Subject: Small robot arm for machine-tending cells

Hello,

We build loading cells for lathes, presses and testers. We need a compact six-axis robot arm of our own, about 1,500 a year. Our cells are narrow, and the commonest stoppage today is a hose or cable caught on a machine door.

The arm stands on the floor or a pedestal. It must carry 7 kg, with the load's centre 80 mm off the tool flange, and reach 710 mm from the base axis to the wrist centre. We need at least ±150° at the base, ±170° of forearm roll, 270°/s at every joint and 500°/s at the tool. It should repeat within ±0.03 mm. The body at the shoulder may be 240 mm wide, and two people with a hoist must be able to place it, so 55 kg at most.

It bolts to our pedestals with M10 bolts on a 160 mm square. Tools fit ISO 9409-1-31.5-4-M5. Our controller stands apart and supplies 200 V AC servo power. At the tool end we need three double-acting air circuits and one direct air line, all with M5 ports, at up to 0.49 MPa, and ten signal lines of 1 A. Air arrives through 1/4 inch fittings.

It works indoors, IP40, two shifts a day, and should run 20,000 hours between overhauls. If power fails, the arm must not drop its load. If the control fails, the base, shoulder and elbow must not run past their range.

The arm without its controller should cost us no more than €9,000 to make. Our works has turning, milling, sheet-metal, welding, painting and assembly shops. We buy from foundries of every usual kind, forges, moulders of plastic and rubber, extruders, gear cutters and the normal component dealers.

Please send us a design we can quote.

Regards,
Head of Cell Engineering

**Design reasoning**

**What the load asks of each joint**

The worst case is the arm held out level. The 7 kg then hangs 340 + 340 + 80 + 80 = 840 mm from the shoulder axis: 7 × 9.81 × 0.84 = 58 Nm. For the arm itself I allow 18 kg beyond the shoulder, centred 350 mm out, which adds 62 Nm. So J2 must hold about 120 Nm. J3 sees 34 Nm from the load at 500 mm, and 14 Nm from about 9 kg of forearm centred 160 mm out. J4 and J5 each see the load at 160 mm, which is 11 Nm. J1 is vertical and holds nothing against gravity, but its bearing takes about 127 Nm of tilt at rest. These link masses are estimates until the first arm is weighed.

**Dividing 710 mm**

J2 stands 30 mm in front of J1, and the rest goes to two links of 340 mm. I compare them with 400 and 280 mm. At J3's 148° fold, equal links bring the wrist centre to 207 mm from the shoulder axis, the unequal pair only to 239 mm. In a narrow cell that decides it.

**Drives inside 240 mm**

A planetary gearbox with one arcminute of play gives 0.2 mm at 710 mm, so it can't repeat within 0.03 mm. I take strain wave gears with their own crossed roller bearings.

Motors in line with the gears are simplest, but the J2 motor is 134 mm long. Outside the cheek, whose face is 60 mm from the centre, it would reach 194 mm; half the allowed width is 120 mm. So each motor lies to one side and drives its joint through a toothed belt. The belt also gives a ratio to choose.

The motor or the gear limits each joint, whichever is less, at 72 % efficiency:

- J1: 400 W, 90:1, 76 Nm rated and 216 Nm peak.
- J2: 600 W, 120:1, 153 and 395 Nm. A 400 W motor would give 110 Nm, short of the 120 Nm needed.
- J3: 400 W, 80:1, 51 and 127 Nm, against 48 Nm to hold.
- J4: 100 W, 80:1, 18 and 44 Nm.
- J5: 80 W, 80:1, 14.7 and 29 Nm.
- J6: 50 W, 57:1, 5.4 and 16 Nm, which holds 7 kg up to 78 mm off its axis.

The fastest motor is J2's: 300°/s is 50 rpm, times 120 is 6,000 rpm, and the motors allow 6,500. J2 to J6 have spring brakes. J1 needs none on a level floor.

At peak torque the J2 belt pulls 395 / (80 × 0.72) / 0.0287 = 239 N. A 9 mm belt of 5 mm pitch bears 161 N and a 15 mm one 268 N, so J1 and J2 get 15 mm; J3 pulls 139 N and keeps 9 mm. The J2 and J3 gear pulleys are cupped over the bearing boss, which brings the pull close to the outer bearing. It carries 328 N at J2: (5,100 / 328)³ million turns is 31,000 hours at 2,000 rpm.

**A clear way for wires and hoses**

An outside hose pack is easy to change, but it is what catches on doors. I run everything inside. J1 and J4 have hollow gears. At J2 and J3 the moving link turns between two cheeks: gear and belt on the right, and on the left a bearing on a hollow trunnion of 52 mm bore, through which the harness passes along the axis.

Twist sets the free lengths. J1 turns 170° over 520 mm, or 327°/m, and the 6 mm hose bears 334. J4 turns 170° over 380 mm, or 447°/m, where a 4 mm hose bears 500; at 190° nothing would be left. So the forearm harness is a wearing part. Its plugs, hose unions and two earth screws all come undone, so it can be replaced alone. Acetal liners keep the bundle off the fast hollow shafts.

The valves hang under a service plate on the fork, so only two hoses pass the joints instead of seven.

**A wrist with no wires through it**

A J6 motor right behind its gear would need 70 + 23 + 11 = 104 mm from the wrist axis to the flange, and its cables would have to bend with J5. Instead both wrist motors sit in the fork. J6 is driven by a belt, a cross shaft along the J5 axis and a shimmed mitre pair. The flange face then lies 80 mm from the wrist centre.

The price is a motor room that is open on both sides, so the fork's rear wall carries the whole wrist. A disc of Ø88 by 9 mm ties the neck to the room's floor.

**Castings, covers and the €9,000**

The gears and motors will take much of the money, so the structure has to be cheap. A turret milled from solid starts as a block of roughly 236 × 213 × 281 mm, or 38 kg. Pressure dies can't form the closed hollows. Sand casting with cores does, and its patterns suit 1,500 a year. Turret, upper arm, elbow, fork and wrist are A356, machined where parts fit or run close. The base is grey iron, since its mass never moves.

Ten covers are moulded in PC-ABS with 2.5 mm walls; they follow the curved castings, and the volume pays for the moulds. Motor plates are laser-cut with slots for belt tension. The J2 plate is bare aluminium, 15 mm wider on two sides, to lead the motor's heat into the turret. J2 and J3 share one trunnion and one stop pin, and both wrist axes one pulley.

**When the control fails**

At J1 a lug on the turret meets a steel post on the base. Peak torque pushes with 216 / 0.121 = 1.8 kN. Even at the post's top, 40 mm over the root of its Ø15 shank, that gives 216 MPa against a yield of 225. In a crash the shank bends, but it is too weak to stop the arm surely. Yielding right through, it bears 15³ / 6 × 225 = 127 Nm. The lug pushes it 30 mm over the root, so that is 4.2 kN, or 510 Nm about J1, of which the motor's peak takes 216. The loaded arm, level and at 328°/s, has about 140 J without rotor and gear, and would run on by at least 140 / 294 = 0.48 rad, or 27°. By then the post lies flat.

At J2 and J3 a pin runs in a groove and meets a soft aluminium buffer, which is crushed and renewed together with the bearing beside it. If the travel filled the whole range, a crash would carry J2 about 4.5° past it and J3 3.3°. So the travel ends 7° inside the range at J2 and 5° at J3. For the arm's own energy at working speed that is enough, even if the drive still pushes at its peak:

- J2: the buffer resists with 17 kN and 2.56 more for each millimetre, while drive and gravity push with 8. The arm's 107 J are spent after 6.3 mm, since 9 × 6.3 + 1.28 × 6.3² = 107. At a radius of 64 mm that is 5.6°, and 5.9° with the 0.3° before the pin touches.
- J3: 7.7 × 3.25 + 1.98 × 3.25² = 46 J, so 3.25 mm at a radius of 53 mm, or 3.5°, and 3.8° in all.

**Building and servicing it**

The turret goes onto the base with its gear, then the J1 motor comes in from below. Arm and elbow follow, each slid between its cheeks before cartridge and trunnion lock it. The forearm is built on the bench with its J4 drive, and once it is on, the wrist goes into the fork. The arm and forearm harnesses are threaded next, then the J2 motor, service plate, wrist motors, rear panel, harness clamps and covers. The arm hoses are clamped with J2 at 17.5° and the forearm hoses with J3 at 16.5°, both in mid-travel. Most belts are reached under a cover, but to change the J4 belt the forearm must come off, and the J1 belt is reached from under the base, so the arm must be unbolted first.

**Check against the brief**

The model doesn't yet have the changes this list calls for: stronger stops at J1, J2 and J3.

- Payload 7 kg at 80 mm: to be tested in fast cycles. By the estimated masses each drive's rated torque holds it at rest, but at J3 the 3 Nm in hand are less than the guess may be out. The forearm has to be weighed, and J3 given a stronger gear if it is too heavy.
- Reach: met, 710 mm.
- Travel: ±170° at the base and ±170° of roll. The roll is met; at the base the stronger stop may take no more than the 20° to spare.
- Speed: the motors allow 300°/s at the slowest joint and 600°/s at the tool; lifting the full load that fast is to be tested.
- Repeatability: to be tested.
- Width: met, 213 mm over the turret's user pads.
- Mass: to be weighed; 49 kg is specified. For the hoist the upper arm has threads for two M8 eyebolts.
- Pedestal (Ø12 holes for M10 on a 160 mm square), tool flange (four M5 on 31.5 mm), 200 V supply, seven M5 air ports, G1/4 inlets and ten 1 A lines: met. Tightness at 0.49 MPa is to be tested.
- IP40: to be tested. The running gaps under the turret and round the fork's disc are 0.5 mm. At 1 mm, the limit of the probe, scatter alone would let it in. Under the turret I allow 0.3 mm for three machined lengths and 0.1 for the bearing's tilt, which leaves 0.1 to 0.9 mm. Round the disc I allow 0.1 for gear and milling, 0.3 for the moulded covers and 0.05 for tilt, which leaves 0.05 to 0.95 mm. These limits go on the drawings. The disc is fully round, since cover seats milled across it would leave 6 mm open on both sides.
- 20,000 hours: the J2 and J3 input bearings meet it at a mean 2,000 rpm; wrist bearings, gears, belts and hoses are to be tested. Strain wave gears are usually rated for 7,000 to 10,000 hours at rated torque and 2,000 rpm, so J3, at 48 of 51 Nm, would fall short if always held out level, and J2 and J5 might too. Their mean torques have to be worked out from the cells' cycles, and the gears enlarged to suit. At J1 the 6 mm hose has only 2 % in hand; a travel of ±150° would give it 14 %. At ±190° of roll the forearm hoses would have no reserve. The controller therefore holds the roll to ±170°, which is 447°/m over 380 mm, about a tenth under what the hose bears. The elbow would turn the same hoses up to 148° over 305 mm, or 485°/m, if they were clamped with the arm straight. So they are clamped with the joint in mid-travel: 131.5° each way is 431°/m. The shoulder would turn the 6 mm hose up to 128° over 358 mm, or 358°/m, where it bears 334. So it too is clamped in mid-travel: 110.5° each way is 309°/m.
- Holding without power: brakes fitted on J2 to J6, to be tested at full load.
- End stops: fitted at J1, J2 and J3, but the aim is still missed. At J1 a crash may bend the post until the lug passes over it. Before release a stronger post, its pad on the rear box and the lug's width have to be worked out together for the arm's 140 J, with rotor, gear and a runaway added, and tried, so that even a crash ends within the range. At J2 and J3 the sums above leave about 1° in hand, but they omit rotor and wave generator, and a runaway: at the motor's 6,500 rpm J3 turns at 488°/s, brings 78 J and overruns by 5.3°. Reserves or buffers have to grow accordingly. The castings see 155 MPa at 29 kN, so 176 at the 33 kN which the J2 buffer reaches if the drive still pushes; sand-cast A356-T6 yields at about 165. They have to be thickened round pin and groove, then tried. The present reserves cost 14° of working travel at J2 and 10° at J3, and the elbow folds less tightly.
- €9,000: not costed. Sand castings, laser-cut plates and shared pieces serve it.

Two more weak spots are mine. The fork should sag by about 0.1 mm under load, an estimate still to be measured. The turret's right cheek has a heavy rim, which I want X-rayed on the first castings.

design.py (build123d, millimetres) builds the pieces and their assembly, and ends with product, the parts list, where each made piece names the folder of its shop programs. Its other words: bodies: what moves as one, the first standing still; joins: how the copies of a body hold; joints: a tree, each at 0 in the pose drawn; couples: gears, screws, belts and cables; order: each copy with the way it comes from, and how far; show: about six seconds of the product at work; stands: false if it is held, hung or bolted down; mounted: what a wall, door or bench holds; yearly: how many are made in a year; spec: the ratings, loads, sizes and flows of such a product; drives: what moves each axis; tools: tool points with their payload; harnesses: wires and cables with their ends, holds and runs, cut to length. Part 1 of 5:

FILE: design.py
"""Compact six-axis robot arm: 710 mm reach, 7 kg payload, belt-driven strain wave gears, harness inside."""

import itertools
import math
from functools import cache
from typing import NamedTuple

from build123d import *


# Each link has its own frame: x forward, y to the robot's left, z up. The J2 and J3 belts run on the right, the harness on the left.
FRONT, REAR, LEFT, RIGHT, UP, DOWN = (1, 0, 0), (-1, 0, 0), (0, 1, 0), (0, -1, 0), (0, 0, 1), (0, 0, -1)

# ---------------------------------------------------------------- axes
J2_FORWARD, J2_HEIGHT, ARM_LENGTH, J4_OFFSET, FOREARM_LENGTH, FLANGE_FACE = 30, 395, 340, 20, 340, 80
POSE = {"J1": -10, "J2": -24.5, "J3": 138, "J4": 0, "J5": 48, "J6": 0}  # from the arm standing straight up
RANGE = {"J1": (-170, 170), "J2": (-100, 135), "J3": (-120, 153), "J4": (-170, 170), "J5": (-120, 120), "J6": (-360, 360)}
RESERVE = {"J2": 7, "J3": 5}  # the travel ends so far inside the range, so that even a crash ends within it
TRAVEL = {joint: (low + RESERVE.get(joint, 0), high - RESERVE.get(joint, 0)) for joint, (low, high) in RANGE.items()}
SPEED = {"J1": 328, "J2": 300, "J3": 375, "J4": 375, "J5": 375, "J6": 600}
PAYLOAD, LOAD_CENTRE, EFFICIENCY = 7, 80, 0.72  # the load's centre of mass lies so far off the tool flange

# ---------------------------------------------------------------- shop sizes
DRAFT = math.tan(math.radians(1.1))
STOCK, CAST_WALL, GATE, COVER_WALL, SEAM, LEAD_IN = 2, 6, 17, 2.5, 0.5, 0.5
COVER_FILLET, EDGE_BREAK = 0.8, 0.3  # in the covers' inside corners, where more would leave a sink mark; on the castings' milled edges
PLAY = 0.04  # off every spigot that is pushed home by hand
K5, RAMP = 0.006, 1  # a ground journal is so much over its bearing's bore, and a ramp leads up to it
GRIP, SLIDE = 0.01, 0.02  # a seat is so much under its bearing's outer ring (M6), a floating journal under its bore (g6)
PITCH = {2: 0.4, 3: 0.5, 4: 0.7, 5: 0.8, 6: 1, 8: 1.25, 12: 1, 14: 1, 16: 2}
CLEAR = {2: 2.4, 3: 3.4, 4: 4.5, 5: 5.5, 6: 6.6}
THIN_SHEET, SHEET, THICK_SHEET, HEAT_SHEET = 1.52, 2.28, 3.04, 3.42
BEARINGS = {"686": (6, 13, 5), "6001": (12, 28, 8), "6805": (25, 37, 7), "6812": (60, 78, 10)}
HEADS = {"ISO4762": {2: (3.8, 2, 1.5), 3: (5.5, 3, 2.5), 4: (7, 4, 3), 5: (8.5, 5, 4), 6: (10, 6, 5)},  # across, high, key
         "ISO7380": {3: (5.7, 1.65, 2), 4: (7.6, 2.2, 2.5), 5: (9.5, 2.75, 3)},
         "ISO14581": {3: (5.5, 1.65, 2.4)}}
COUNTERSINK = 6.3  # ISO 15065, for M3


class Holes(NamedTuple):
    """Like holes that open toward "way". kind: drill, ream or tap; sink: a counterbore's diameter and depth."""
    name: str
    points: list
    way: tuple
    d: float
    depth: float
    kind: str = "drill"
    sink: tuple = ()


class Seat(NamedTuple):
    """A round seat that opens toward "way", with an opening "inner" across in its floor."""
    name: str
    at: tuple
    way: tuple
    d: float
    depth: float
    inner: float = 0
    fit: bool = False
    cored: bool = False


class Pocket(NamedTuple):
    """A rounded rectangular pocket that opens toward "way"; its length lies along x."""
    name: str
    at: tuple
    way: tuple
    length: float
    width: float
    corner: float
    depth: float
    rim: float = 0  # how wide its floor is, where the middle is open


class Groove(NamedTuple):
    """The arc in a link's left side in which a stop pin runs; angles go from x toward z."""
    name: str
    at: tuple
    way: tuple
    radius: float
    width: float
    start: float
    end: float


class Stop(NamedTuple):
    """Where a stop pin stands in a left cheek, about the joint's axis; its groove's width; and the stem of the buffer in each end of that groove."""
    radius: float
    angle: float
    groove: float
    stem: float
    length: float


class Bolts(NamedTuple):
    circle: float
    count: int
    d: int
    start: float = 0


class Gear(NamedTuple):
    """A hat- or cup-type strain wave unit. Its circular spline's face is z = 0, the input side +z."""
    size: int
    ratio: int
    d: float
    ring: float
    length: float
    spline: float
    wave: float
    fixed: Bolts
    moving: Bolts
    grams: int
    rated: float
    peak: float
    hollow: tuple = ()  # pilot, shaft, bore, shaft length
    shares: tuple = (0.42, 0.42, 0.16)  # of its mass: circular spline, flexspline, wave generator


class Motor(NamedTuple):
    """An AC servomotor. Its flange face is z = 0, its shaft +z."""
    watts: int
    frame: float
    stator: float
    brake: float
    encoder: float
    pilot: float
    bolts: Bolts
    shoulder: tuple  # diameter and length of the shaft behind the pulley
    shaft: float
    shaft_length: float
    grams: int
    plug: str
    sockets: tuple  # the power and the encoder socket: x, y, and height over the motor's back
    out: tuple = DOWN  # the way they open


class Pulley(NamedTuple):
    """Bolted to the end of a hollow shaft, or clamped by an end screw and driven by a key or a D-shaped bore."""
    pitch: int
    teeth: int
    bore: float
    recess: tuple = (0, 0)  # for the screw heads: diameter and depth
    hub: float = 0
    bolts: Bolts = None
    belt: int = 6  # the belt's width
    cup: tuple = ()  # it reaches over the input cap's boss: diameter and depth


class Belt(NamedTuple):
    length: int
    motor: Pulley
    gear: Pulley
    gap: float  # from the motor's flange to its pulley


class Cap(NamedTuple):
    """An input cap. The underside of its flange is z = 0."""
    gear: Gear
    wall: float
    flange: float
    spigot: float
    bearing: str
    top: float  # the outer bearing's face, on a boss if that is above the flange
    step: float = 0  # the flange's rim is so much thinner, to keep the screws' heads from the belt


class Shaft(NamedTuple):
    """An input shaft. The collar's face toward the bearings is z = 0."""
    d: float
    journal: float
    tip: float  # beyond the bearings
    seat: float  # behind the collar
    tapped: tuple = (DOWN, UP)


class Plate(NamedTuple):
    """A motor plate, about its motor's axis; "slots" is the angle at which it slides to tension the belt."""
    motor: Motor
    thickness: float
    screw: int
    ears: list
    slots: float
    wing: float = 0  # so much wider toward x and y, to lead the motor's heat into the casting
    sunk: bool = False  # the motor's screws are countersunk, since the belt passes over them


# ---------------------------------------------------------------- drives
# Each gear comes with its lip seal and the O-rings in its faces, and all ball bearings are sealed (2RS); these seals aren't drawn
J1_GEAR = Gear(32, 50, 142, 22, 42, 110, 81, Bolts(100, 8, 5, 22.5), Bolts(132, 12, 5), 3600, 76, 216, (84, 45, 35, 25.5))  # its bearing takes 460 Nm of tilt while it turns
J2_GEAR = Gear(32, 80, 142, 22, 42, 110, 81, Bolts(100, 16, 5), Bolts(132, 12, 5, 15), 2970, 153, 395)  # at 8 kN a screw and friction 0.12 each ring holds 760 Nm
J3_GEAR = Gear(25, 50, 110, 18, 34, 85, 61, Bolts(77, 8, 4, 22.5), Bolts(102, 8, 4, 22.5), 1310, 51, 127)
J4_GEAR = Gear(17, 50, 80, 19, 32, 60, 43, Bolts(54, 6, 3), Bolts(74, 12, 3, 15), 1000, 21, 44, (45, 30, 21, 35.5))
J5_GEAR = Gear(17, 80, 80, 11, 18.5, 60, 43, Bolts(52, 6, 3), Bolts(74, 6, 3, 30), 420, 15, 29, shares=(0.36, 0.52, 0.12))  # flat series
J6_GEAR = Gear(14, 80, 55, 21, 23, 38, 34, Bolts(49, 6, 3), Bolts(32, 8, 3, 22.5), 350, 5.4, 16, shares=(0.64, 0.26, 0.1))  # flat series, cup type
REGISTER, PILOT_LENGTH = 3, 8  # a circular spline's register is so much wider than its wave generator

PLAIN_400 = Motor(400, 60, 66, 0, 20, 50, Bolts(70, 4, 5, 45), (17, 5), 14, 17.5, 1200, "Mini-Fit 2x3", ((0, 4, 0), (0, 20, 0)))
BRAKED_400 = PLAIN_400._replace(brake=26, grams=1600)
BRAKED_600 = BRAKED_400._replace(watts=600, stator=88, shoulder=(17, 7.5), shaft_length=20, grams=2100, sockets=((18, 10, 0), (18, -8, 0)))
BRAKED_100 = Motor(100, 38, 52, 22, 16, 30, Bolts(45, 4, 3, 45), (8, 5), 6, 10, 600, "Micro-Fit 2x3", ((0, 12, 0), (0, 2, 0)))
BRAKED_50 = BRAKED_100._replace(watts=50, stator=38, brake=20, encoder=12, shoulder=(8, 3), shaft_length=8, grams=450)
BRAKED_80 = BRAKED_50._replace(watts=80, stator=46, grams=530, sockets=((-18.5, 7, 18), (-18, 7, 6)), out=REAR)
MOTOR_RPM, OVERLOAD, ENCODER_PLUG = 3000, 3, "JST GH 6"
PLUGS = {"Mini-Fit 2x3": (14.2, 10, 9), "Micro-Fit 2x3": (10.3, 7.3, 6), "JST GH 6": (9.2, 4.6, 3), "JST GH 7": (10.4, 4.6, 3)}

TOOTH = {5: (3.3, 2.2, 4, 1.6, 0.5), 3: (2, 1.25, 2, 1.2, 0.3)}  # HTD groove width and depth, the pulley's width over the belt's, the belt's back, radius at the tooth's tip
RIM, RIM_HEIGHT, FLAT, LIP, SCREW_RECESS, LARGE_RECESS, CAP_BOSS = 1, 2, 0.5, 3, (10, 2.5), (20, 6), 36
KEYS, KEY_LENGTH, KEY_AT = {12: (4, 2.5, 1.8), 14: (5, 3, 2.3)}, 10, 5.8  # DIN 6885 by shaft: width, depth in the shaft and in the hub
END_SCREWS, WASHERS = {6: 3, 12: 5, 14: 5}, {3: (9, 0.8), 5: (18, 2)}  # ISO 7093 and 7094
LARGE_MOTOR_PULLEY, GEAR_PULLEY, WRIST_PULLEY = Pulley(5, 20, 14, belt=9), Pulley(5, 32, 12, belt=9, cup=(CAP_BOSS + 3, 2.5)), Pulley(3, 20, 6, SCREW_RECESS, hub=0.7)
# At the drives' peak torque the belts of J1, J2 and J3 pull 209, 239 and 139 N; 15 mm of HTD 5M bear 268 N, and 9 mm 161.
J1_BELT = Belt(250, Pulley(5, 20, 14, LARGE_RECESS, belt=15), Pulley(5, 36, J1_GEAR.hollow[1], (46.5, 5.5), bolts=Bolts(40.5, 6, 3), belt=15), PLAIN_400.shoulder[1])
J2_BELT = Belt(480, Pulley(5, 24, 14, LARGE_RECESS, belt=15), Pulley(5, 36, 12, belt=15, cup=(CAP_BOSS + 3, 8)), BRAKED_600.shoulder[1])
J3_BELT = Belt(430, LARGE_MOTOR_PULLEY, GEAR_PULLEY, BRAKED_400.shoulder[1])
J4_BELT = Belt(186, Pulley(3, 25, 6, SCREW_RECESS), Pulley(3, 40, J4_GEAR.hollow[1], (30, 2.5), bolts=Bolts(25.5, 4, 2)), BRAKED_100.shoulder[1])
J5_BELT = Belt(210, Pulley(3, 20, 6, SCREW_RECESS), WRIST_PULLEY, BRAKED_80.shoulder[1])
J6_BELT = Belt(306, Pulley(3, 28, 6, SCREW_RECESS), WRIST_PULLEY, BRAKED_50.shoulder[1])
J2_BELT_ANGLE, J3_BELT_ANGLE, J4_BELT_ANGLE, J6_BELT_ANGLE = 247, 264, 280, 191  # from gear to motor

# With the belts set for peak pull the outer 6001 (C 5.1 kN) carries 328 N at J2 and 271 N at J3: 31,000 and 56,000 hours at 2000 rpm.
J2_CAP, J3_CAP, J5_CAP = Cap(J2_GEAR, 8, 4, 11, "6001", 14.5, 1.5), Cap(J3_GEAR, 6, 4, 11, "6001", 6.5), Cap(J5_GEAR, 9.5, 2.3, 12.7, "686", 2.3)
O_RING, O_GROOVE_WIDTH, O_GROOVE_DEPTH, O_GROOVE_AT = 1.5, 2, 1.15, -3
J2_SHAFT, INPUT_SHAFT, J5_SHAFT = Shaft(12, J2_CAP.spigot + J2_CAP.top, 12.5, 14), Shaft(12, J3_CAP.spigot + J3_CAP.top, 12, 14), Shaft(6, J5_CAP.spigot + J5_CAP.top, 5.7, 6)
COLLAR, FLOAT, PULLEY_SPACER = 2, 0.3, 1

J1_PLATE = Plate(PLAIN_400, THICK_SHEET, 4, [(-19, 56), (0, 38), (-19, -56), (0, -38)], 0)
J2_PLATE = Plate(BRAKED_600, HEAT_SHEET, 4, [(39, -22), (39, 30), (-20, 37.5)], J2_BELT_ANGLE, 15)
J3_PLATE = Plate(BRAKED_400, THICK_SHEET, 4, [(-38, 4), (38, 4), (0, 39)], J3_BELT_ANGLE)
J4_PLATE = Plate(BRAKED_100, THICK_SHEET, 4, [(24, 6), (22, 48)], J4_BELT_ANGLE)  # a key reaches both screws through the elbow's rear window
J5_PLATE = Plate(BRAKED_80, SHEET, 3, [(39, 16), (39, -16), (-8, -37)], 0)
J6_PLATE = Plate(BRAKED_50, SHEET, 3, [(33, -15), (-15, 30)], J6_BELT_ANGLE, sunk=True)
PLATE_RIM, SLOT_TRAVEL = 1.5, 2

TRUNNION_FLANGE, TRUNNION_T, TRUNNION_D, TRUNNION_WALL, TRUNNION_BORE, TRUNNION_BOLTS = 84, 4, 64, 8, 52, Bolts(74, 4, 4)
# Just past the travel a stop pin meets a soft aluminium buffer in its groove's end. The buffer stands the drive's peak torque and gravity (J2 8.0 kN, J3 3.3),
# and is upset in a crash: at J2 by 17 to 29 kN, taking the loaded arm's 107 J in 4.2 degrees, or 5.6 if the drive still pushes; at J3 by 11 to 22 kN, 46 J in 3 degrees, or 3.5. The links don't meet
# before that, and at 29 kN the castings see 155 MPa. The pin is then unscrewed, and the buffer and the 6812 bearing beside it are renewed.
J2_STOP, J3_STOP, STOP_DEPTH, BUFFER_T, OVERRUN = Stop(64, 180, 20, 9, 25), Stop(53, 73.5, 15, 6, 15), 10, 9.5, 0.3
PIN_D, PIN_NOSE, PIN_SPIGOT, PIN_SEAT, PIN_SCREWS, PIN_SINK = 14, 10, 18, 12, 38, (11, 4)
PIN_FLANGE, PIN_FLANGE_T, GROOVE_FLOOR = (20, 54), 10, 5

# Mastering, with every joint at zero: a 4 mm pin goes through the left cheek into the hub at J2, J3 and J5; a gauge joins the base's notch
# to a hole under the turret, and the hole in the J4 plate to that in the fork's flange, with the harness lying straight; the tool flange's
# pin is set square to the wrist's milled ends
ZERO_PIN, ZERO_DEPTH, ZERO_AT = 4, 6, {"J1": (101.5, 90), "J2": (49, 90), "J3": (66, 150), "J5": (33, 90)}  # radius and angle

# ---------------------------------------------------------------- base
FOOT, FOOT_T, FOOT_CORNER, FOOT_BOLTS, FOOT_HOLE, FOOT_FLARE, FOOT_SCALLOP = 204, 14, 11, 160, 12, 10, 22
FOOT_DOWELS = [(62, 92), (62, -92)]
COLUMN_R, BASE_TOP = 101, 193.5  # the rim runs 0.5 under the turret, to keep a 1 mm probe out
BOX_END, BOX_HALF, BOX_LOW, BOX_TOP, BOX_CORNER, BOX_LIP, BOX_LIP_LENGTH, BOX_BLEND = -154, 65, 2, 160, 12, 2, 14, 8
BOX_WINDOW = (98, 18, 148)  # wide, from, to
DECK_LOW, DECK_TOP, DECK_PAD, DECK_SINK = 143, 155, 116, (9.5, 4)  # the gear's screws are sunk clear of the belt
RIM_NOTCH = (6, 14, 6)  # wide, long, deep
BOTTOM_OPENING, BOTTOM_RECESS, BOTTOM_DEPTH, BOTTOM_RING, BOTTOM_BOLTS = 174, 196, 5, 18, Bolts(185, 6, 4, 30)
STOP_POST_X, STOP_POST_D, STOP_POST_H, STOP_POST_THREAD, STOP_POST_FOOT, STOP_SLEEVE = -121, 15, 52, (16, 18), (30, 12), (14, 20, 16)  # it ends below the turret's user pads
BASE_CLIP, CLIP_POST, TIE_MOUNT_AT, TIE_MOUNT = (-16, 5), 15, (-20, -14), (19, 4.5)

# Connector panel, as (y, z)
PANEL_SCREWS = [(y, z) for y in (-56, 56) for z in (12, 81, 150)]
MAIN_SOCKET, USER_SOCKET = ((-23, 43), 48, 56, 46), ((27, 42), 24, 34, 26)  # place, shell, flange, screw square
AIR_INLETS, AIR_INLET_HOLE, EARTH_STUD, EARTH_NUT = [(16, 75), (38, 75)], 14.4, (-34, 79), 4.7
BATTERY_Z, BATTERY_WINDOW, BATTERY_COVER, BATTERY_SCREWS = 116, (94, 55), (114, 58), (106, 30)
CELL_D, CELL_LENGTH, CELL_PITCH, CELL_Y, CELL_LIFT, CELL_CLIP = 14.5, 50.5, 16, 20, 13, (50, 20, 17)
BOARD, BOARD_T, BOARD_Y, BOARD_HOLES, BOARD_LIFT = (36, 52), 1.6, -27, (27, 43), 10

# ---------------------------------------------------------------- turret
TURRET_ROWS = [  # height, rear, front, half width, fullness behind and in front
    (186, -106, 106, 106, 2, 2), (215, -107, 106, 106, 2, 2), (250, -109, 105, 106, 2, 2), (290, -107, 100, 105, 2.1, 2.1),
    (325, -102, 94, 104, 2.3, 2.7), (355, -96, 100, 103, 2.7, 3.8), (375, -90, 107, 102, 3, 4.5), (395, -82, 110, 102, 3.2, 5),
    (415, -72, 108, 102, 3.4, 5), (435, -58, 100, 101, 3.4, 4.5), (455, -36, 83, 97, 3.3, 3.8), (467, -12, 65, 88, 3.1, 3.3),
    (473, 9, 48, 72, 3, 3), (475, 23, 37, 50, 3, 3)]
SADDLE_HALF = 53.5
SADDLE_ROWS = [(-130, 256, 80, 10), (-60, 281.5, SADDLE_HALF, 10), (22, 295, SADDLE_HALF, 8), (108, 234, SADDLE_HALF, 31), (130, 218, SADDLE_HALF, 31)]  # x, floor, half width, corner
SADDLE_COVER, SADDLE_COVER_X, SADDLE_SCREWS = (62, 50), 56, 44  # on the saddle's front slope
SADDLE_HOLE = 24  # under that cover: the core's sand comes out here, and the fitter guides the harness off J1's axis
TURRET_LOW, TURRET_FLOOR, TURRET_BOSS, TURRET_WALL, SHOULDER_FACE = 194, 201, 211, 7, 52
SHOULDER_OVAL = [(94, 400), (75, 444), (28, 462), (-20, 450), (-53, 410), (-64, 365), (-46, 336), (10, 328), (55, 332), (82, 354)]
# The covers stand off their cast rebates by more than the casting's scatter, at the rim and below; a foam strip closes the gap.
REBATE_GAP, COVER_STRIP, LEDGE_REACH = 2, 3, 18
SHOULDER_OPENINGS = [((J2_FORWARD, 0, J2_HEIGHT), 120), ((-29, 0, 359), 46), ((-14, 0, 354), 42)]
COVER_POST, STUD_POST, STUD, STUD_GROMMET = 30, 27, (5, 7), (9, 7)
PRY_NOTCH, PRY_NOTCH_AT = (6, 10, 10), (-64, 92, 365)  # takes a screwdriver under the left cover's rim
HATCH, HATCH_OPENING, HATCH_AT, HATCH_SEAT = (91, 109), (83, 84), (-27.5, 252.5), 95
HATCH_SCREWS, HATCH_SCREW_X = 94, -17  # the upper screw's boss stands between the belt's strands
LUG_END, LUG_Z, LUG_HALF, LUG_H, LUG_ROOT = 127, 210, 9, 16, (100, 28)
USER_HOLES, USER_HOLE_Z, USER_PAD, USER_PAD_FACE = (-16, 9), 224, 14, 106.5
TURRET_CLIP, TURRET_CLIP_FACE, TURRET_CLIP_ANGLE, TURRET_BOND = (-30, 354), 68, 50, (48, 346)
LINER_FLANGE, LINER_WALL, LINER_REACH = 2, 1.5, {J1_GEAR: 40, J4_GEAR: 30}

# ---------------------------------------------------------------- upper arm
HUB_R, HUB_HALF, CHEEK_R, CHEEK_FACE, ARM_SEAT, ARM_HALF = 80, 51, 76, 60, 72, 95
ARM_FRONT, ARM_REAR = [(54, 85), (44, 175), (54, 255)], [(-85, 290), (-88, 230), (-87, 160), (-87.5, 85), (-86, 35)]
FLARE, ARM_ROUND = (108, 196), 21
CROTCH_HALF = 61.5
CROTCH_ROWS = [(x, floor, CROTCH_HALF, corner) for x, floor, corner in ((-130, 163, 10), (-44, 224.5, 10), (-30, 229, 10), (13, 229, 10), (23, 213, 14), (41, 128, 48), (110, 106, 48))]
CROTCH_INSIDE = [(x, floor, 67, corner) for x, floor, corner in ((-130, 157, 10), (-42, 220, 10), (-30, 224, 10), (10, 224, 10), (17, 211, 14), (36, 123, 52), (110, 99, 52))]
ARM_COVER_SCREWS = [(67, 348), (-67, 348), (33, 189), (-77, 206)]
ARM_ROOM_HALF, GEAR_WEB = 57, {"J2": 15, "J3": 13}  # behind each gear, round its blind screw holes
ARM_CLIPS, ARM_BOND = {"arm": (-66, 240, 60), "cheek": (57, 313, 255)}, (-66, 296)  # x, z and angle
# Two eyebolts M8 in the arm's back lift the robot, which hangs level at J2 = 70 and J3 = 120
EYEBOLTS, EYEBOLT_SEAT = [(-90, y, 135) for y in (-22, 22)], (22, 3)
HARNESS_WINDOW, HARNESS_WINDOW_AT = (48, 50, 14), (-44, 184)  # high enough for the loose wires to slant through it
HARNESS_RAMP = ((-56, 54.5, 159), (0, 0.6, 0.8), 24, -24, 14)  # a round trough in that window's sill: place, way, diameter, from, to

# ---------------------------------------------------------------- elbow
DRUM_R, DRUM_HALF, ELBOW_BACK, ELBOW_FRONT, J4_LINE, NOSE_ROUND = 76, 59, -58, 110, 200, 7
NOSE_ROWS = [(0, 58, -31, 75.5, 15), (J4_LINE, 53, -29, 69, 9)]  # x, half width, bottom, top, chamfer
CHIN, CHIN_HALF = [(20, -10), (28, -66), (89, -48), (108, -29), (108, -10)], 38
FRONT_WINDOW, REAR_WINDOW, REAR_WINDOW_Y = (76, 88), (54, 56), 15
CORE_CORNER, CORE_CORNER_AT = (8, 14), (64, 0, -23)  # fills the sharp wedge between the gear's pocket and the box's floor
ELBOW_CLIP, ELBOW_BOND = (-17.5, 0), (-22, -14)
ELBOW_COVER_SCREWS, ELBOW_USER_HOLES = (-35, 35), [(54, 30), (54, -30)]
J4_PLATE_T, J4_BOLTS, J4_DOWELS = 10, (90, 44), 90
J4_COVER_SCREWS, J4_COVER_BOSS = [(x, J4_OFFSET + z) for x in (125.5, 184) for z in (-35, 35)], 35
J4_COVER_MOUTH = (1.5, 4)  # the open end is flared inside by so much, over that length: its edge leans 3 degrees, for the mould to shut on
J4_COVER_FIXING = [(ELBOW_FRONT + 5.5, -52.5, J4_OFFSET + z) for z in (-11, 11)]

# ---------------------------------------------------------------- fork, about the wrist centre
FORK_REAR, FORK_TOP, FORK_R, FORK_SEAT, FORK_HALF, FORK_ROUND = J4_LINE - FOREARM_LENGTH + SEAM, 49, 45, 38, 53, 11
SLOT_HALF, SLOT_WALL, SLOT_BOSS, WRIST_FACE = 32, [(-69, 50), (-48, 14)], 30, 28.5
FORK_ROOM = [(-135.5, 4), (-135.5, 22), (-128, 35), (-66, 35), (-52.5, 13), (-52.5, -13), (-69, -41.5), (-134, -41.5), (-134, -2)]  # a haunch joins roof and rear wall
MOTOR_BAY, FORK_WINDOW = (43, 42, 5.2), (57, 53, 5.2)  # milled out of that room round each wrist motor and the manifold: length, width, corner
NECK_D, NECK_BORE, NECK_DISC, NECK_DISC_T, GROMMET, GROMMET_X = 50, 32, 88, 9, 8, -164
NECK_FLANGE, NECK_FLANGE_T, NECK_PILOT = 88, 12, 3  # bolted and pinned to the J4 gear
NECK_SEAT = ELBOW_FRONT + J4_PLATE_T + J4_GEAR.length - FOREARM_LENGTH
NECK_END = NECK_SEAT - NECK_PILOT
FORK_BOND = (-29, 24)
FORK_COVER_SCREWS = [(-127, 41), (32, 19)]
SERVICE_X, SERVICE_PLATE, SERVICE_TOP, SERVICE_LIP, MANIFOLD, MANIFOLD_LOW = -107, (60, 68), 48.5, 4, (55, 51), 33
SERVICE_SCREWS, SERVICE_CORNER, MANIFOLD_CORNER = (50, 60), 3, 4
VALVE_X, VALVE_PORTS, DIRECT_Y, SIGNAL_SOCKET = (-86, -97, -108), (-17, -7), 3, (-123, 17)
GALLERY_Y, GALLERY_Z, INLET_X, EXHAUST_Y = -12, 38, -118.5, -1.5
VALVE, VALVE_Y, VALVE_SCREWS = (10, 42, 13), -4.5, (-22.5, 12)
SOCKET_CAP, PORT_SEAT = (22, 21, 10), (8, 0.6)
HOSE_BORES, FINE_HOSE, ELBOW_DROP, ELBOW_REACH = {4: 2.5, 6: 4}, 4, 23, 8  # both lines cross J3 and J4 in the fine hose, which bears more twist

# ---------------------------------------------------------------- wrist, x toward the flange
WRIST_R, WRIST_HALF, NOSE_R, NOSE_FACE, NOSE_END, SCALLOP = 44, 28, 30, 46, 72, 6
MITRE_MODULE, MITRE_TEETH, MITRE_BACK, MITRE_FACE, MITRE_HUB = 0.8, 20, 17, 3.5, 13
SHIM = 0.5  # behind each mitre gear, chosen at assembly for 0.05 of backlash
MITRE_SEAT, CROSS_TOP = MITRE_BACK + SHIM, FORK_SEAT + J5_CAP.flange
SLEEVE_D, SLEEVE_FLANGE, SLEEVE_END = 17.5, 2, 43.8
CROSS_FLANGE, CROSS_BODY, CROSS_BOLTS, CROSS_LOW = 50, 28.5, Bolts(42, 4, 3), MITRE_SEAT + COLLAR
J6_SHAFT, CROSS_SHAFT = Shaft(6, SLEEVE_END - MITRE_SEAT, 10.5, 6, (DOWN,)), Shaft(6, CROSS_TOP - CROSS_LOW, J5_SHAFT.tip, 11, (UP,))
FLANGE_D, FLANGE_BOLTS, FLANGE_RECESS, FLANGE_PIN = 40, Bolts(31.5, 4, 5, 45), (20, 6), (5, 7)  # ISO 9409-1-31.5-4-M5
FLANGE_SPIGOT, FLANGE_DOWEL = (12, 2), (13, 180)
FLANGE_SINK = (6, 4)  # the heads have more play than the shanks; a wider counterbore would run into the M5 threads
OUTPUT_DOWEL = (3, 8)  # clocks the fork and the tool flange on their gears
BUNDLE, CLIP_T = {"base": 13, "turret": 13, "arm": 12, "cheek": 10, "elbow": 10, "fork": 9}, 2  # bores of the harness clamps
TOOTHED_WASHERS = {4: (8, 0.5), 5: (10, 0.6)}  # DIN 6798


# ================================================================ frames and hole patterns
def spot(place, *point):
    return tuple((place * Pos(*point)).position)


def aim(place, way=UP):
    return tuple(Vector(spot(place, *way)) - place.position)


def polar(radius, angle):
    return radius * math.cos(math.radians(angle)), radius * math.sin(math.radians(angle))


def facing(at, way, angle=0):
    """A place whose z points along way. Its x lies along the link's x (y, if way is x), turned by angle toward z (y, if way is z)."""
    a, b = polar(1, angle)
    return Plane(at, x_dir=(0, a, b) if abs(way[0]) > 0.5 else (a, 0, b) if abs(way[1]) > 0.9 else (a, b, 0), z_dir=way).location


def circle(bolts, place=Location(), z=0):
    return [spot(place, *polar(bolts.circle / 2, bolts.start + 360 * k / bolts.count), z) for k in range(bolts.count)]


def corners(length, width):
    return [(a * length / 2, b * width / 2) for a, b in ((1, 1), (-1, 1), (-1, -1), (1, -1))]


def tip_radius(pulley):
    return pulley.pitch * pulley.teeth / math.tau - {5: 0.57, 3: 0.38}[pulley.pitch]


def pulley_width(pulley):
    return pulley.belt + TOOTH[pulley.pitch][2]


def rim_face(pulley):
    """A cupped pulley's rim is thicker, so that its key clears the spacer."""
    return -PULLEY_SPACER if pulley.cup else 0


def centres(belt):
    """The centre distance at which a belt of stock length is taut."""
    free = belt.length - belt.motor.pitch * (belt.motor.teeth + belt.gear.teeth) / 2
    step = belt.motor.pitch * (belt.gear.teeth - belt.motor.teeth) / math.pi
    return (free + math.sqrt(free ** 2 - 2 * step ** 2)) / 4


def pulley_face(gear, belt):
    """How far the outer face of the pulley on a hollow shaft stands from the circular spline."""
    return gear.hollow[3] + LIP + belt.gear.recess[1]


def ears(plate, place, z=0):
    return [spot(place, *ear, z) for ear in plate.ears]


def clearance(name, bolts, place, z, depth, way):
    return Holes(name, circle(bolts, place, z), way, CLEAR[bolts.d], depth)


FLIP = Rot(180, 0, 0)
BASE = Rot(0, 0, 180)
TURRET = BASE * Rot(0, 0, POSE["J1"])
ARM = TURRET * Pos(J2_FORWARD, 0, J2_HEIGHT) * Rot(0, POSE["J2"], 0)
ELBOW = ARM * Pos(0, 0, ARM_LENGTH) * Rot(0, POSE["J3"] - 90, 0)
FORK = ELBOW * Pos(FOREARM_LENGTH, 0, J4_OFFSET) * Rot(POSE["J4"], 0, 0)
WRIST = FORK * Rot(0, POSE["J5"], 0)
NOSE = facing((0, 0, 0), FRONT, 90)

# Gears and motors in the link that carries them; a gear's x points at its motor.
J1_AT = facing((0, 0, DECK_TOP), DOWN)
J2_AT = facing((J2_FORWARD, -SHOULDER_FACE, J2_HEIGHT), RIGHT, J2_BELT_ANGLE)
J3_AT = facing((0, -CHEEK_FACE, ARM_LENGTH), RIGHT, J3_BELT_ANGLE)
J4_AT = facing((ELBOW_FRONT + J4_PLATE_T, 0, J4_OFFSET), REAR, J4_BELT_ANGLE)
J5_AT = facing((0, -WRIST_FACE, 0), RIGHT, 180)
J6_AT = facing((0, FORK_SEAT, 0), LEFT, J6_BELT_ANGLE)
J1_MOTOR = facing(spot(J1_AT, centres(J1_BELT), 0, pulley_face(J1_GEAR, J1_BELT) + J1_BELT.gap), UP)
J2_MOTOR = facing(spot(J2_AT, centres(J2_BELT), 0, J2_CAP.wall), RIGHT)
J3_MOTOR = facing(spot(J3_AT, centres(J3_BELT), 0, J3_CAP.wall), RIGHT)
J4_MOTOR = facing(spot(J4_AT, centres(J4_BELT), 0, pulley_face(J4_GEAR, J4_BELT) + J4_BELT.gap), FRONT)
J5_MOTOR = facing(spot(J5_AT, centres(J5_BELT), 0, J5_CAP.wall), RIGHT)
J6_MOTOR = facing(spot(J6_AT, centres(J6_BELT), 0, 0), LEFT, 180)
J6_PLATE_AT = facing(spot(J6_MOTOR, 0, 0, J6_PLATE.thickness), RIGHT)
J4_POST = ELBOW_FRONT - J4_MOTOR.position.X - J4_PLATE.thickness
# The gears again, in the link that they move.
J2_OUT, J3_OUT, J5_OUT = (facing((0, -face, 0), RIGHT) for face in (SHOULDER_FACE, CHEEK_FACE, WRIST_FACE))
J4_OUT = facing((ELBOW_FRONT + J4_PLATE_T - FOREARM_LENGTH, 0, 0), REAR)
J2_TRUNNION = facing((J2_FORWARD, SHOULDER_FACE + TRUNNION_WALL, J2_HEIGHT), LEFT)
J3_TRUNNION = facing((0, CHEEK_FACE + TRUNNION_WALL, ARM_LENGTH), LEFT, 27)


def buffer_arc(stop):
    return 2 * math.degrees(math.asin(stop.length / 2 / stop.radius))


def stop_groove(joint, half, stop, zero=0):
    """The pin's travel, with the overrun and a buffer at each end."""
    low, high = (stop.angle - zero + end + side * (OVERRUN + buffer_arc(stop)) for end, side in zip(TRAVEL[joint], (-1, 1)))
    return Groove(f"{joint} stop groove", (0, half, 0), LEFT, stop.radius, stop.groove, low, high)


def zero_hole(joint, axis, depth=ZERO_DEPTH, zero=0):
    """The mastering pin's hole in a face that looks left, about that point of the joint's axis."""
    radius, angle = ZERO_AT[joint]
    return Holes(f"{joint} mastering pin", [spot(facing(axis, LEFT, angle - zero), radius, 0, 0)], LEFT, ZERO_PIN, depth, "ream")


def bond_hole(at, way, depth=7):
    return Holes("earth screw", [at], way, 4, depth, "tap")


def hub_cuts(gear, place, half, bearing):
    """What a link that turns between two cheeks needs: the gear's pocket on the right, a bearing on the left."""
    _, outer, width = BEARINGS[bearing]
    depth = gear.length + half + place.position.Y
    return {"pocket": Seat("gear pocket", (0, -half, 0), RIGHT, gear.d, depth, fit=True, cored=True),
            "ring": Holes("gear ring screws", circle(gear.moving, place, -gear.length), RIGHT, gear.moving.d, gear.moving.d + 4, "tap"),
            "bearing": Seat(f"seat of bearing {bearing}", (0, half, 0), LEFT, outer - GRIP, width, outer - 6, fit=True)}


def cheek_cuts(cap, place):
    return {"cap": Seat("bore for the input cap", spot(place, 0, 0, cap.wall), RIGHT, cap.gear.wave + REGISTER, cap.wall + STOCK + 0.5, cap.gear.wave + REGISTER - 2 * STOCK, fit=True),
            "gear": clearance("circular spline screws", cap.gear.fixed, place, cap.wall, cap.wall + STOCK, RIGHT)}


def gear_face(cap, place):
    return Seat("gear face inside the cheek", spot(place, 0, 0, -STOCK - 0.5), LEFT, cap.gear.spline + 10, STOCK + 0.5, cap.gear.wave + REGISTER)


def pin_place(place, stop):
    """The underside of a stop pin's flange, beside that trunnion."""
    return facing(spot(place, 0, 0, PIN_SEAT - TRUNNION_WALL), LEFT, stop.angle) * Pos(stop.radius, 0, 0)


def pin_point(place, stop):
    return tuple(pin_place(place, stop).position)


def pin_screws(place=Location(), z=0):
    return [spot(place, 0, side * PIN_SCREWS / 2, z) for side in (-1, 1)]


def trunnion_cuts(place, stop):
    return {"trunnion": Seat("bore for the trunnion", spot(place, 0, 0, 0), LEFT, TRUNNION_D, TRUNNION_WALL, TRUNNION_D - 2 * STOCK, fit=True),
            "trunnion screws": Holes("trunnion screws", circle(TRUNNION_BOLTS, place), LEFT, TRUNNION_BOLTS.d, TRUNNION_WALL, "tap"),
            "pin": Holes("stop pin", [pin_point(place, stop)], LEFT, PIN_SPIGOT, PIN_SEAT, "ream"),
            "pin screws": Holes("stop pin's screws", pin_screws(pin_place(place, stop)), LEFT, 6, PIN_SEAT, "tap")}


def pad(name, at, way, d, inner=0):
    """The cut that brings a cast pad down to the point "at"."""
    return Seat(name, tuple(Vector(at) + Vector(way) * (STOCK + 0.5)), way, d, STOCK + 0.5, inner)


BASE_CUTS = {
    "deck": pad("gear face", (0, 0, DECK_TOP), UP, DECK_PAD + 4, J1_GEAR.hollow[0] - 2 * STOCK),
    "pilot": Seat("gear pilot", (0, 0, DECK_TOP), UP, J1_GEAR.hollow[0], DECK_TOP - DECK_LOW + STOCK + 0.5, J1_GEAR.hollow[0] - 2 * STOCK, fit=True),
    "stop pad": pad("stop post pad", (STOP_POST_X, 0, BOX_TOP + 1), UP, STOP_POST_FOOT[0] + 8),
    "stop": Holes("stop post", [(STOP_POST_X, 0, BOX_TOP + 1)], UP, STOP_POST_THREAD[0], STOP_POST_THREAD[1] + 2, "tap"),
    "notch": Pocket("J1 mastering notch", (*polar(*ZERO_AT["J1"]), BASE_TOP), UP, *RIM_NOTCH[:2], 2.7, RIM_NOTCH[2]),
    "recess": Seat("bottom plate recess", (0, 0, 0), DOWN, BOTTOM_RECESS, BOTTOM_DEPTH, BOTTOM_OPENING),
    "under": pad("screw face under the deck", (0, 0, DECK_LOW), DOWN, DECK_PAD - 2, J1_GEAR.hollow[0]),
    **{f"boss {k}": pad("motor boss", at, DOWN, 18) for k, at in enumerate(ears(J1_PLATE, J1_MOTOR, J1_PLATE.thickness))},
    "gear": clearance("circular spline screws", J1_GEAR.fixed, J1_AT, DECK_TOP - DECK_LOW, DECK_TOP - DECK_LOW, DOWN)._replace(sink=DECK_SINK),
    "motor": Holes("motor plate screws", ears(J1_PLATE, J1_MOTOR, J1_PLATE.thickness), DOWN, 4, 9, "tap"),
    "bond": bond_hole((-J1_GEAR.fixed.circle / 2, 0, DECK_LOW), DOWN),
    "bottom": Holes("bottom plate screws", circle(BOTTOM_BOLTS, z=BOTTOM_DEPTH), DOWN, 4, 8, "tap"),
    "floor": Holes("floor bolts", [(x, y, 0) for x, y in corners(FOOT_BOLTS, FOOT_BOLTS)], DOWN, FOOT_HOLE, FOOT_T + 1),
    "dowels": Holes("floor dowels", [(x, y, 0) for x, y in FOOT_DOWELS], DOWN, 6, 8, "ream"),
    "relief": Holes("room for the battery cover's screws", [(BOX_END, y, BATTERY_Z + z) for y, z in corners(*BATTERY_SCREWS)], REAR, CLEAR[3], 3),
    "panel": Holes("panel screws", [(BOX_END, y, z) for y, z in PANEL_SCREWS], REAR, 4, 9, "tap")}

SHOULDER_WEB = SHOULDER_FACE + J2_CAP.wall
J2_PAD = BRAKED_600.frame + 2 * PLATE_RIM + J2_PLATE.wing + 1
HATCH_POINTS = [(HATCH_SCREW_X, -HATCH_SEAT, HATCH_AT[1] + side * HATCH_SCREWS / 2) for side in (-1, 1)]
TURRET_CUTS = {
    "pilot": Seat("gear pilot", (0, 0, TURRET_LOW), DOWN, J1_GEAR.d, DECK_TOP + J1_GEAR.length - TURRET_LOW, 20, fit=True),
    "liner": Seat("liner recess", spot(J1_AT, 0, 0, -J1_GEAR.length), DOWN, J1_GEAR.hollow[1] + 6, LINER_FLANGE, 20),
    "way": Seat("cable way", spot(J1_AT, 0, 0, -J1_GEAR.length - LINER_FLANGE), DOWN, 34, 14, 30),
    "ring": Holes("gear ring screws", circle(J1_GEAR.moving, J1_AT, -J1_GEAR.length), DOWN, J1_GEAR.moving.d, 9, "tap"),
    "J1 zero": Holes("J1 mastering pin", [(*polar(*ZERO_AT["J1"]), TURRET_LOW)], DOWN, ZERO_PIN, ZERO_DEPTH - 1, "ream"),
    "cap pad": pad("input cap face", spot(J2_AT, 0, 0, J2_CAP.wall), RIGHT, J2_GEAR.spline + 3, J2_GEAR.wave - 1),
    **cheek_cuts(J2_CAP, J2_AT),
    "motor pad": Pocket("face for the motor plate", spot(J2_MOTOR, J2_PLATE.wing / 2, J2_PLATE.wing / 2, STOCK + 0.5), RIGHT, J2_PAD, J2_PAD, 8.5, STOCK + 0.5, J2_PLATE.wing + 4),
    "motor": Holes("motor plate screws", ears(J2_PLATE, J2_MOTOR), RIGHT, 4, 8, "tap"),
    **{f"hatch {side}": Pocket("hatch seat", (x, y - 12, z - 4 * side), RIGHT, 12, 20, 5.5, 12) for (x, y, z), side in zip(HATCH_POINTS, (-1, 1))},
    "hatch": Holes("hatch screws", HATCH_POINTS, RIGHT, 3, 7, "tap"),
    "trunnion pad": pad("trunnion face", spot(J2_TRUNNION, 0, 0, 0), LEFT, TRUNNION_FLANGE + 4, TRUNNION_D - 2 * STOCK),
    "pin pad": Pocket("stop pin boss", spot(pin_place(J2_TRUNNION, J2_STOP), 0, 0, STOCK + 0.5), LEFT, PIN_FLANGE[0] + 5, PIN_FLANGE[1] + 3, 12, STOCK + 0.5),
    **trunnion_cuts(J2_TRUNNION, J2_STOP),
    "clip pad": pad("clamp boss", (TURRET_CLIP[0], TURRET_CLIP_FACE, TURRET_CLIP[1]), LEFT, 18),
    "clip": Holes("harness clamp", [(TURRET_CLIP[0], TURRET_CLIP_FACE, TURRET_CLIP[1])], LEFT, 4, 8, "tap"),
    "bond pad": pad("earth boss", (TURRET_BOND[0], TURRET_CLIP_FACE, TURRET_BOND[1]), LEFT, 15),
    "bond": bond_hole((TURRET_BOND[0], TURRET_CLIP_FACE, TURRET_BOND[1]), LEFT),
    "J2 zero": zero_hole("J2", (J2_FORWARD, SHOULDER_WEB, J2_HEIGHT), TRUNNION_WALL),
    "pry": Pocket("pry notch", PRY_NOTCH_AT, LEFT, *PRY_NOTCH[:2], 2.7, PRY_NOTCH[2]),
    **{f"user pad {k}": pad("user's pad", (x, USER_PAD_FACE, USER_HOLE_Z), LEFT, USER_PAD + 4) for k, x in enumerate(USER_HOLES)},
    "user": Holes("user's holes", [(x, USER_PAD_FACE, USER_HOLE_Z) for x in USER_HOLES], LEFT, 6, 10, "tap")}
(ridge_x, ridge_z, *_), (lip_x, lip_z, *_) = SADDLE_ROWS[2:4]
SADDLE_SLOPE = (ridge_z - lip_z) / (lip_x - ridge_x)
SADDLE_AT = Pos(SADDLE_COVER_X, 0, ridge_z - SADDLE_SLOPE * (SADDLE_COVER_X - ridge_x)) * Rot(0, math.degrees(math.atan(SADDLE_SLOPE)), 0)
SADDLE_TAPS = Holes("saddle cover", [spot(SADDLE_AT, side * SADDLE_SCREWS / 2, 0, 0) for side in (-1, 1)], aim(SADDLE_AT), 3, 9, "tap")
TURRET_GEAR_FACE = gear_face(J2_CAP, J2_AT)

ARM_RECESS = ARM_SEAT - CHEEK_FACE - J3_CAP.wall
ARM_CUTS = {
    **{f"hub end {k}": pad("end of the hub", (0, way[1] * HUB_HALF, 0), way, 2 * HUB_R + 2, inner) for k, (way, inner) in enumerate(((LEFT, TRUNNION_D), (RIGHT, J2_GEAR.d - 2 * STOCK)))},
    **hub_cuts(J2_GEAR, J2_OUT, HUB_HALF, "6812"),
    "groove": stop_groove("J2", HUB_HALF, J2_STOP),
    "cap recess": Seat("input cap recess", (0, -ARM_SEAT, ARM_LENGTH), RIGHT, J3_GEAR.spline + 3, ARM_RECESS, J3_GEAR.wave - 1),
    **cheek_cuts(J3_CAP, J3_AT),
    "plate recess": Pocket("motor plate recess", spot(J3_MOTOR, 0, 7, ARM_RECESS), RIGHT, 67, 82, 10, ARM_RECESS),
    "ear recess": Pocket("recess for its ears", spot(J3_MOTOR, 0, 3, ARM_RECESS), RIGHT, 91, 24, 10, ARM_RECESS),
    "motor": Holes("motor plate screws", ears(J3_PLATE, J3_MOTOR), RIGHT, 4, 8, "tap"),
    "trunnion recess": Seat("trunnion recess", (0, ARM_SEAT, ARM_LENGTH), LEFT, TRUNNION_FLANGE + 1, TRUNNION_T, TRUNNION_D - 2 * STOCK),
    **trunnion_cuts(J3_TRUNNION, J3_STOP),
    "J2 zero": zero_hole("J2", (0, HUB_HALF, 0)),
    "J3 zero": zero_hole("J3", (0, ARM_SEAT, ARM_LENGTH), ARM_SEAT - CHEEK_FACE),
    "clips": Holes("harness clamps", [(x, ARM_SEAT, z) for x, z, _ in ARM_CLIPS.values()], LEFT, 4, ARM_SEAT - CHEEK_FACE, "tap"),
    "bond": bond_hole((ARM_BOND[0], ARM_SEAT, ARM_BOND[1]), LEFT, ARM_SEAT - CHEEK_FACE),
    **{f"eyebolt {k}": Seat("eyebolt seat", at, REAR, *EYEBOLT_SEAT) for k, at in enumerate(EYEBOLTS)},
    "eyebolts": Holes("eyebolts", [(x + EYEBOLT_SEAT[1], y, z) for x, y, z in EYEBOLTS], REAR, 8, 14, "tap"),
    "left cover": Holes("cover screws", [(x, ARM_SEAT, z) for x, z in ARM_COVER_SCREWS], LEFT, 3, 7, "tap"),
    "right cover": Holes("cover screws", [(x, -ARM_SEAT, z) for x, z in ARM_COVER_SCREWS], RIGHT, 3, 7, "tap")}
ARM_GEAR_FACE = gear_face(J3_CAP, J3_AT)

ELBOW_CUTS = {
    **hub_cuts(J3_GEAR, J3_OUT, DRUM_HALF, "6812"),
    "groove": stop_groove("J3", DRUM_HALF, J3_STOP, 90),
    "J3 zero": zero_hole("J3", (0, DRUM_HALF, 0), zero=90),
    "clip": Holes("harness clamp", [(ELBOW_BACK, *ELBOW_CLIP)], REAR, 4, 7, "tap"),
    "bond": bond_hole((ELBOW_BACK, *ELBOW_BOND), REAR),
    "plate": Holes("J4 plate screws", [(ELBOW_FRONT, y, J4_OFFSET + z) for y, z in corners(*J4_BOLTS)], FRONT, 5, 11.5, "tap"),
    "dowels": Holes("J4 plate dowels", [(ELBOW_FRONT, side * J4_DOWELS / 2, J4_OFFSET) for side in (-1, 1)], FRONT, 3.98, 6, "ream"),
    "cover": Holes("cover screws", [(ELBOW_BACK, 0, z) for z in ELBOW_COVER_SCREWS], REAR, 3, 7, "tap"),
    "user": Holes("user's holes", [(x, y, DRUM_R - 2) for x, y in ELBOW_USER_HOLES], UP, 4, 8, "tap")}

J4_PLATE_CUTS = {
    "pilot": Seat("gear pilot", (ELBOW_FRONT, 0, J4_OFFSET), REAR, J4_GEAR.hollow[0], J4_PLATE_T + 0.5, fit=True),
    "gear": clearance("circular spline screws", J4_GEAR.fixed, J4_AT, J4_PLATE_T, J4_PLATE_T, REAR),
    "bolts": Holes("housing screws", ELBOW_CUTS["plate"].points, REAR, CLEAR[5], J4_PLATE_T),
    "dowels": Holes("dowels", ELBOW_CUTS["dowels"].points, REAR, 4.02, J4_PLATE_T, "ream"),
    "posts": Holes("motor posts", ears(J4_PLATE, J4_MOTOR, J4_PLATE.thickness + J4_POST), REAR, 4, J4_PLATE_T, "tap"),
    "J4 zero": Holes("J4 mastering pin", [(ELBOW_FRONT + J4_PLATE_T / 2, 0, J4_OFFSET + FORK_TOP + SEAM)], UP, ZERO_PIN, ZERO_DEPTH, "ream"),
    "cover": Holes("cover screws", J4_COVER_FIXING, RIGHT, 3, 7, "tap")}

J4_DOWEL = (J4_GEAR.moving.circle / 2, 0, -J4_GEAR.length)
FORK_CUTS = {
    **cheek_cuts(J5_CAP, J5_AT),
    "J5 bay": Pocket("bay for the J5 motor's flange", tuple(J5_MOTOR.position), RIGHT, *MOTOR_BAY, 12, 6),
    **{f"J6 bay {k}": Pocket("bay for the J6 motor", (J6_MOTOR.position.X, way[1] * FORK_SEAT, J6_MOTOR.position.Z), way, *MOTOR_BAY, FORK_SEAT + SEAM, 6) for k, way in enumerate((LEFT, RIGHT))},
    "J5 motor": Holes("motor plate screws", ears(J5_PLATE, J5_MOTOR), RIGHT, 3, 7.5, "tap"),
    "right cover": Holes("cover screws", [(x, -FORK_SEAT, z) for x, z in FORK_COVER_SCREWS], RIGHT, 3, 7.5, "tap"),
    "trunnion": Seat("bore for the trunnion", (0, FORK_SEAT, 0), LEFT, CROSS_BODY, FORK_SEAT - SLOT_BOSS + 0.5, CROSS_BODY - 2 * STOCK, fit=True),
    "trunnion screws": Holes("trunnion screws", circle(CROSS_BOLTS, J6_AT), LEFT, 3, 7.5, "tap"),
    "J6 motor": Holes("motor plate screws", ears(J6_PLATE, J6_PLATE_AT, J6_PLATE.thickness), LEFT, 3, 7.5, "tap"),
    "left cover": Holes("cover screws", [(x, FORK_SEAT, z) for x, z in FORK_COVER_SCREWS], LEFT, 3, 7.5, "tap"),
    "J5 zero": zero_hole("J5", (0, FORK_SEAT, 0), FORK_SEAT - WRIST_FACE),
    "bond": bond_hole((FORK_BOND[0], FORK_SEAT, FORK_BOND[1]), LEFT),
    "pilot": Seat("J4 gear pilot", (NECK_END, 0, 0), REAR, J4_GEAR.d, NECK_PILOT, NECK_BORE - 2 * STOCK, fit=True),
    "liner": Seat("liner recess", (NECK_SEAT, 0, 0), REAR, J4_GEAR.hollow[1] + 6, LINER_FLANGE, NECK_BORE - 2 * STOCK),
    "neck": Seat("cable way", (NECK_SEAT + LINER_FLANGE, 0, 0), REAR, NECK_BORE, FORK_ROOM[-1][0] - NECK_SEAT - LINER_FLANGE + 0.5, NECK_BORE - 2 * STOCK),
    "ring": Holes("gear ring screws", circle(J4_GEAR.moving, J4_OUT, -J4_GEAR.length), REAR, J4_GEAR.moving.d, 7.5, "tap"),
    "dowel": Holes("dowel", [spot(J4_OUT, *J4_DOWEL)], REAR, OUTPUT_DOWEL[0] - 0.02, OUTPUT_DOWEL[1] / 2, "ream"),
    "J4 zero": Holes("J4 mastering pin", [((NECK_SEAT + NECK_END + NECK_FLANGE_T) / 2, 0, NECK_FLANGE / 2)], UP, ZERO_PIN, ZERO_DEPTH, "ream"),
    "recess": Pocket("service plate recess", (SERVICE_X, 0, FORK_TOP + 1), UP, SERVICE_PLATE[0] + 1, SERVICE_PLATE[1] + 1, SERVICE_CORNER + SEAM, FORK_TOP + 1 - SERVICE_TOP + SERVICE_LIP, 12),
    "window": Pocket("window for the manifold", (SERVICE_X, 0, SERVICE_TOP - SERVICE_LIP), UP, *FORK_WINDOW, SERVICE_TOP - SERVICE_LIP - MANIFOLD_LOW + 1, 6),
    "service": Holes("service plate screws", [(SERVICE_X + x, y, SERVICE_TOP - SERVICE_LIP) for x, y in corners(*SERVICE_SCREWS)], UP, 3, 9, "tap")}
FORK_GEAR_FACE = gear_face(J5_CAP, J5_AT)

GALLERY_MOUTHS = [(SERVICE_X + MANIFOLD[0] / 2, y, GALLERY_Z) for y in (GALLERY_Y, DIRECT_Y)]
SERVICE_CUTS = {
    "outlets": Holes("valve outlets", [(x, y, SERVICE_TOP) for x in VALVE_X for y in VALVE_PORTS], UP, 5, 5, "tap", PORT_SEAT),
    "direct": Holes("direct air outlet", [(VALVE_X[0], DIRECT_Y, SERVICE_TOP)], UP, 5, 7, "tap", PORT_SEAT),
    "socket": Holes("signal socket", [(*SIGNAL_SOCKET, SERVICE_TOP)], UP, 12, SERVICE_TOP - MANIFOLD_LOW, "tap"),
    "screws": Holes("fixing screws", [(x, y, SERVICE_TOP) for x, y, _ in FORK_CUTS["service"].points], UP, CLEAR[3], SERVICE_LIP, sink=(6.2, 2)),
    "ducts": Holes("ducts to the outlets", [(x, y, MANIFOLD_LOW) for x in VALVE_X for y in VALVE_PORTS], DOWN, 2, 9),
    "feeds": Holes("ducts from the gallery", [(x, GALLERY_Y, MANIFOLD_LOW) for x in VALVE_X], DOWN, 2, GALLERY_Z - MANIFOLD_LOW),
    "exhaust": Pocket("exhaust channel, open to the fork's room", (VALVE_X[1] + 4, EXHAUST_Y, MANIFOLD_LOW), DOWN, 36, 5, 2, 2),
    "supply": Holes("air inlets", [(INLET_X, y, MANIFOLD_LOW) for _, y, _ in GALLERY_MOUTHS], DOWN, 5, 4, "tap"),
    "valves": Holes("valve screws", [(x, y, MANIFOLD_LOW) for x in VALVE_X for y in VALVE_SCREWS], DOWN, 2, 6, "tap"),
    "gallery": Holes("galleries", GALLERY_MOUTHS, FRONT, 4.2, SERVICE_X + MANIFOLD[0] / 2 - INLET_X),
    "plug": Holes("gallery plugs", GALLERY_MOUTHS, FRONT, 5, 5, "tap")}
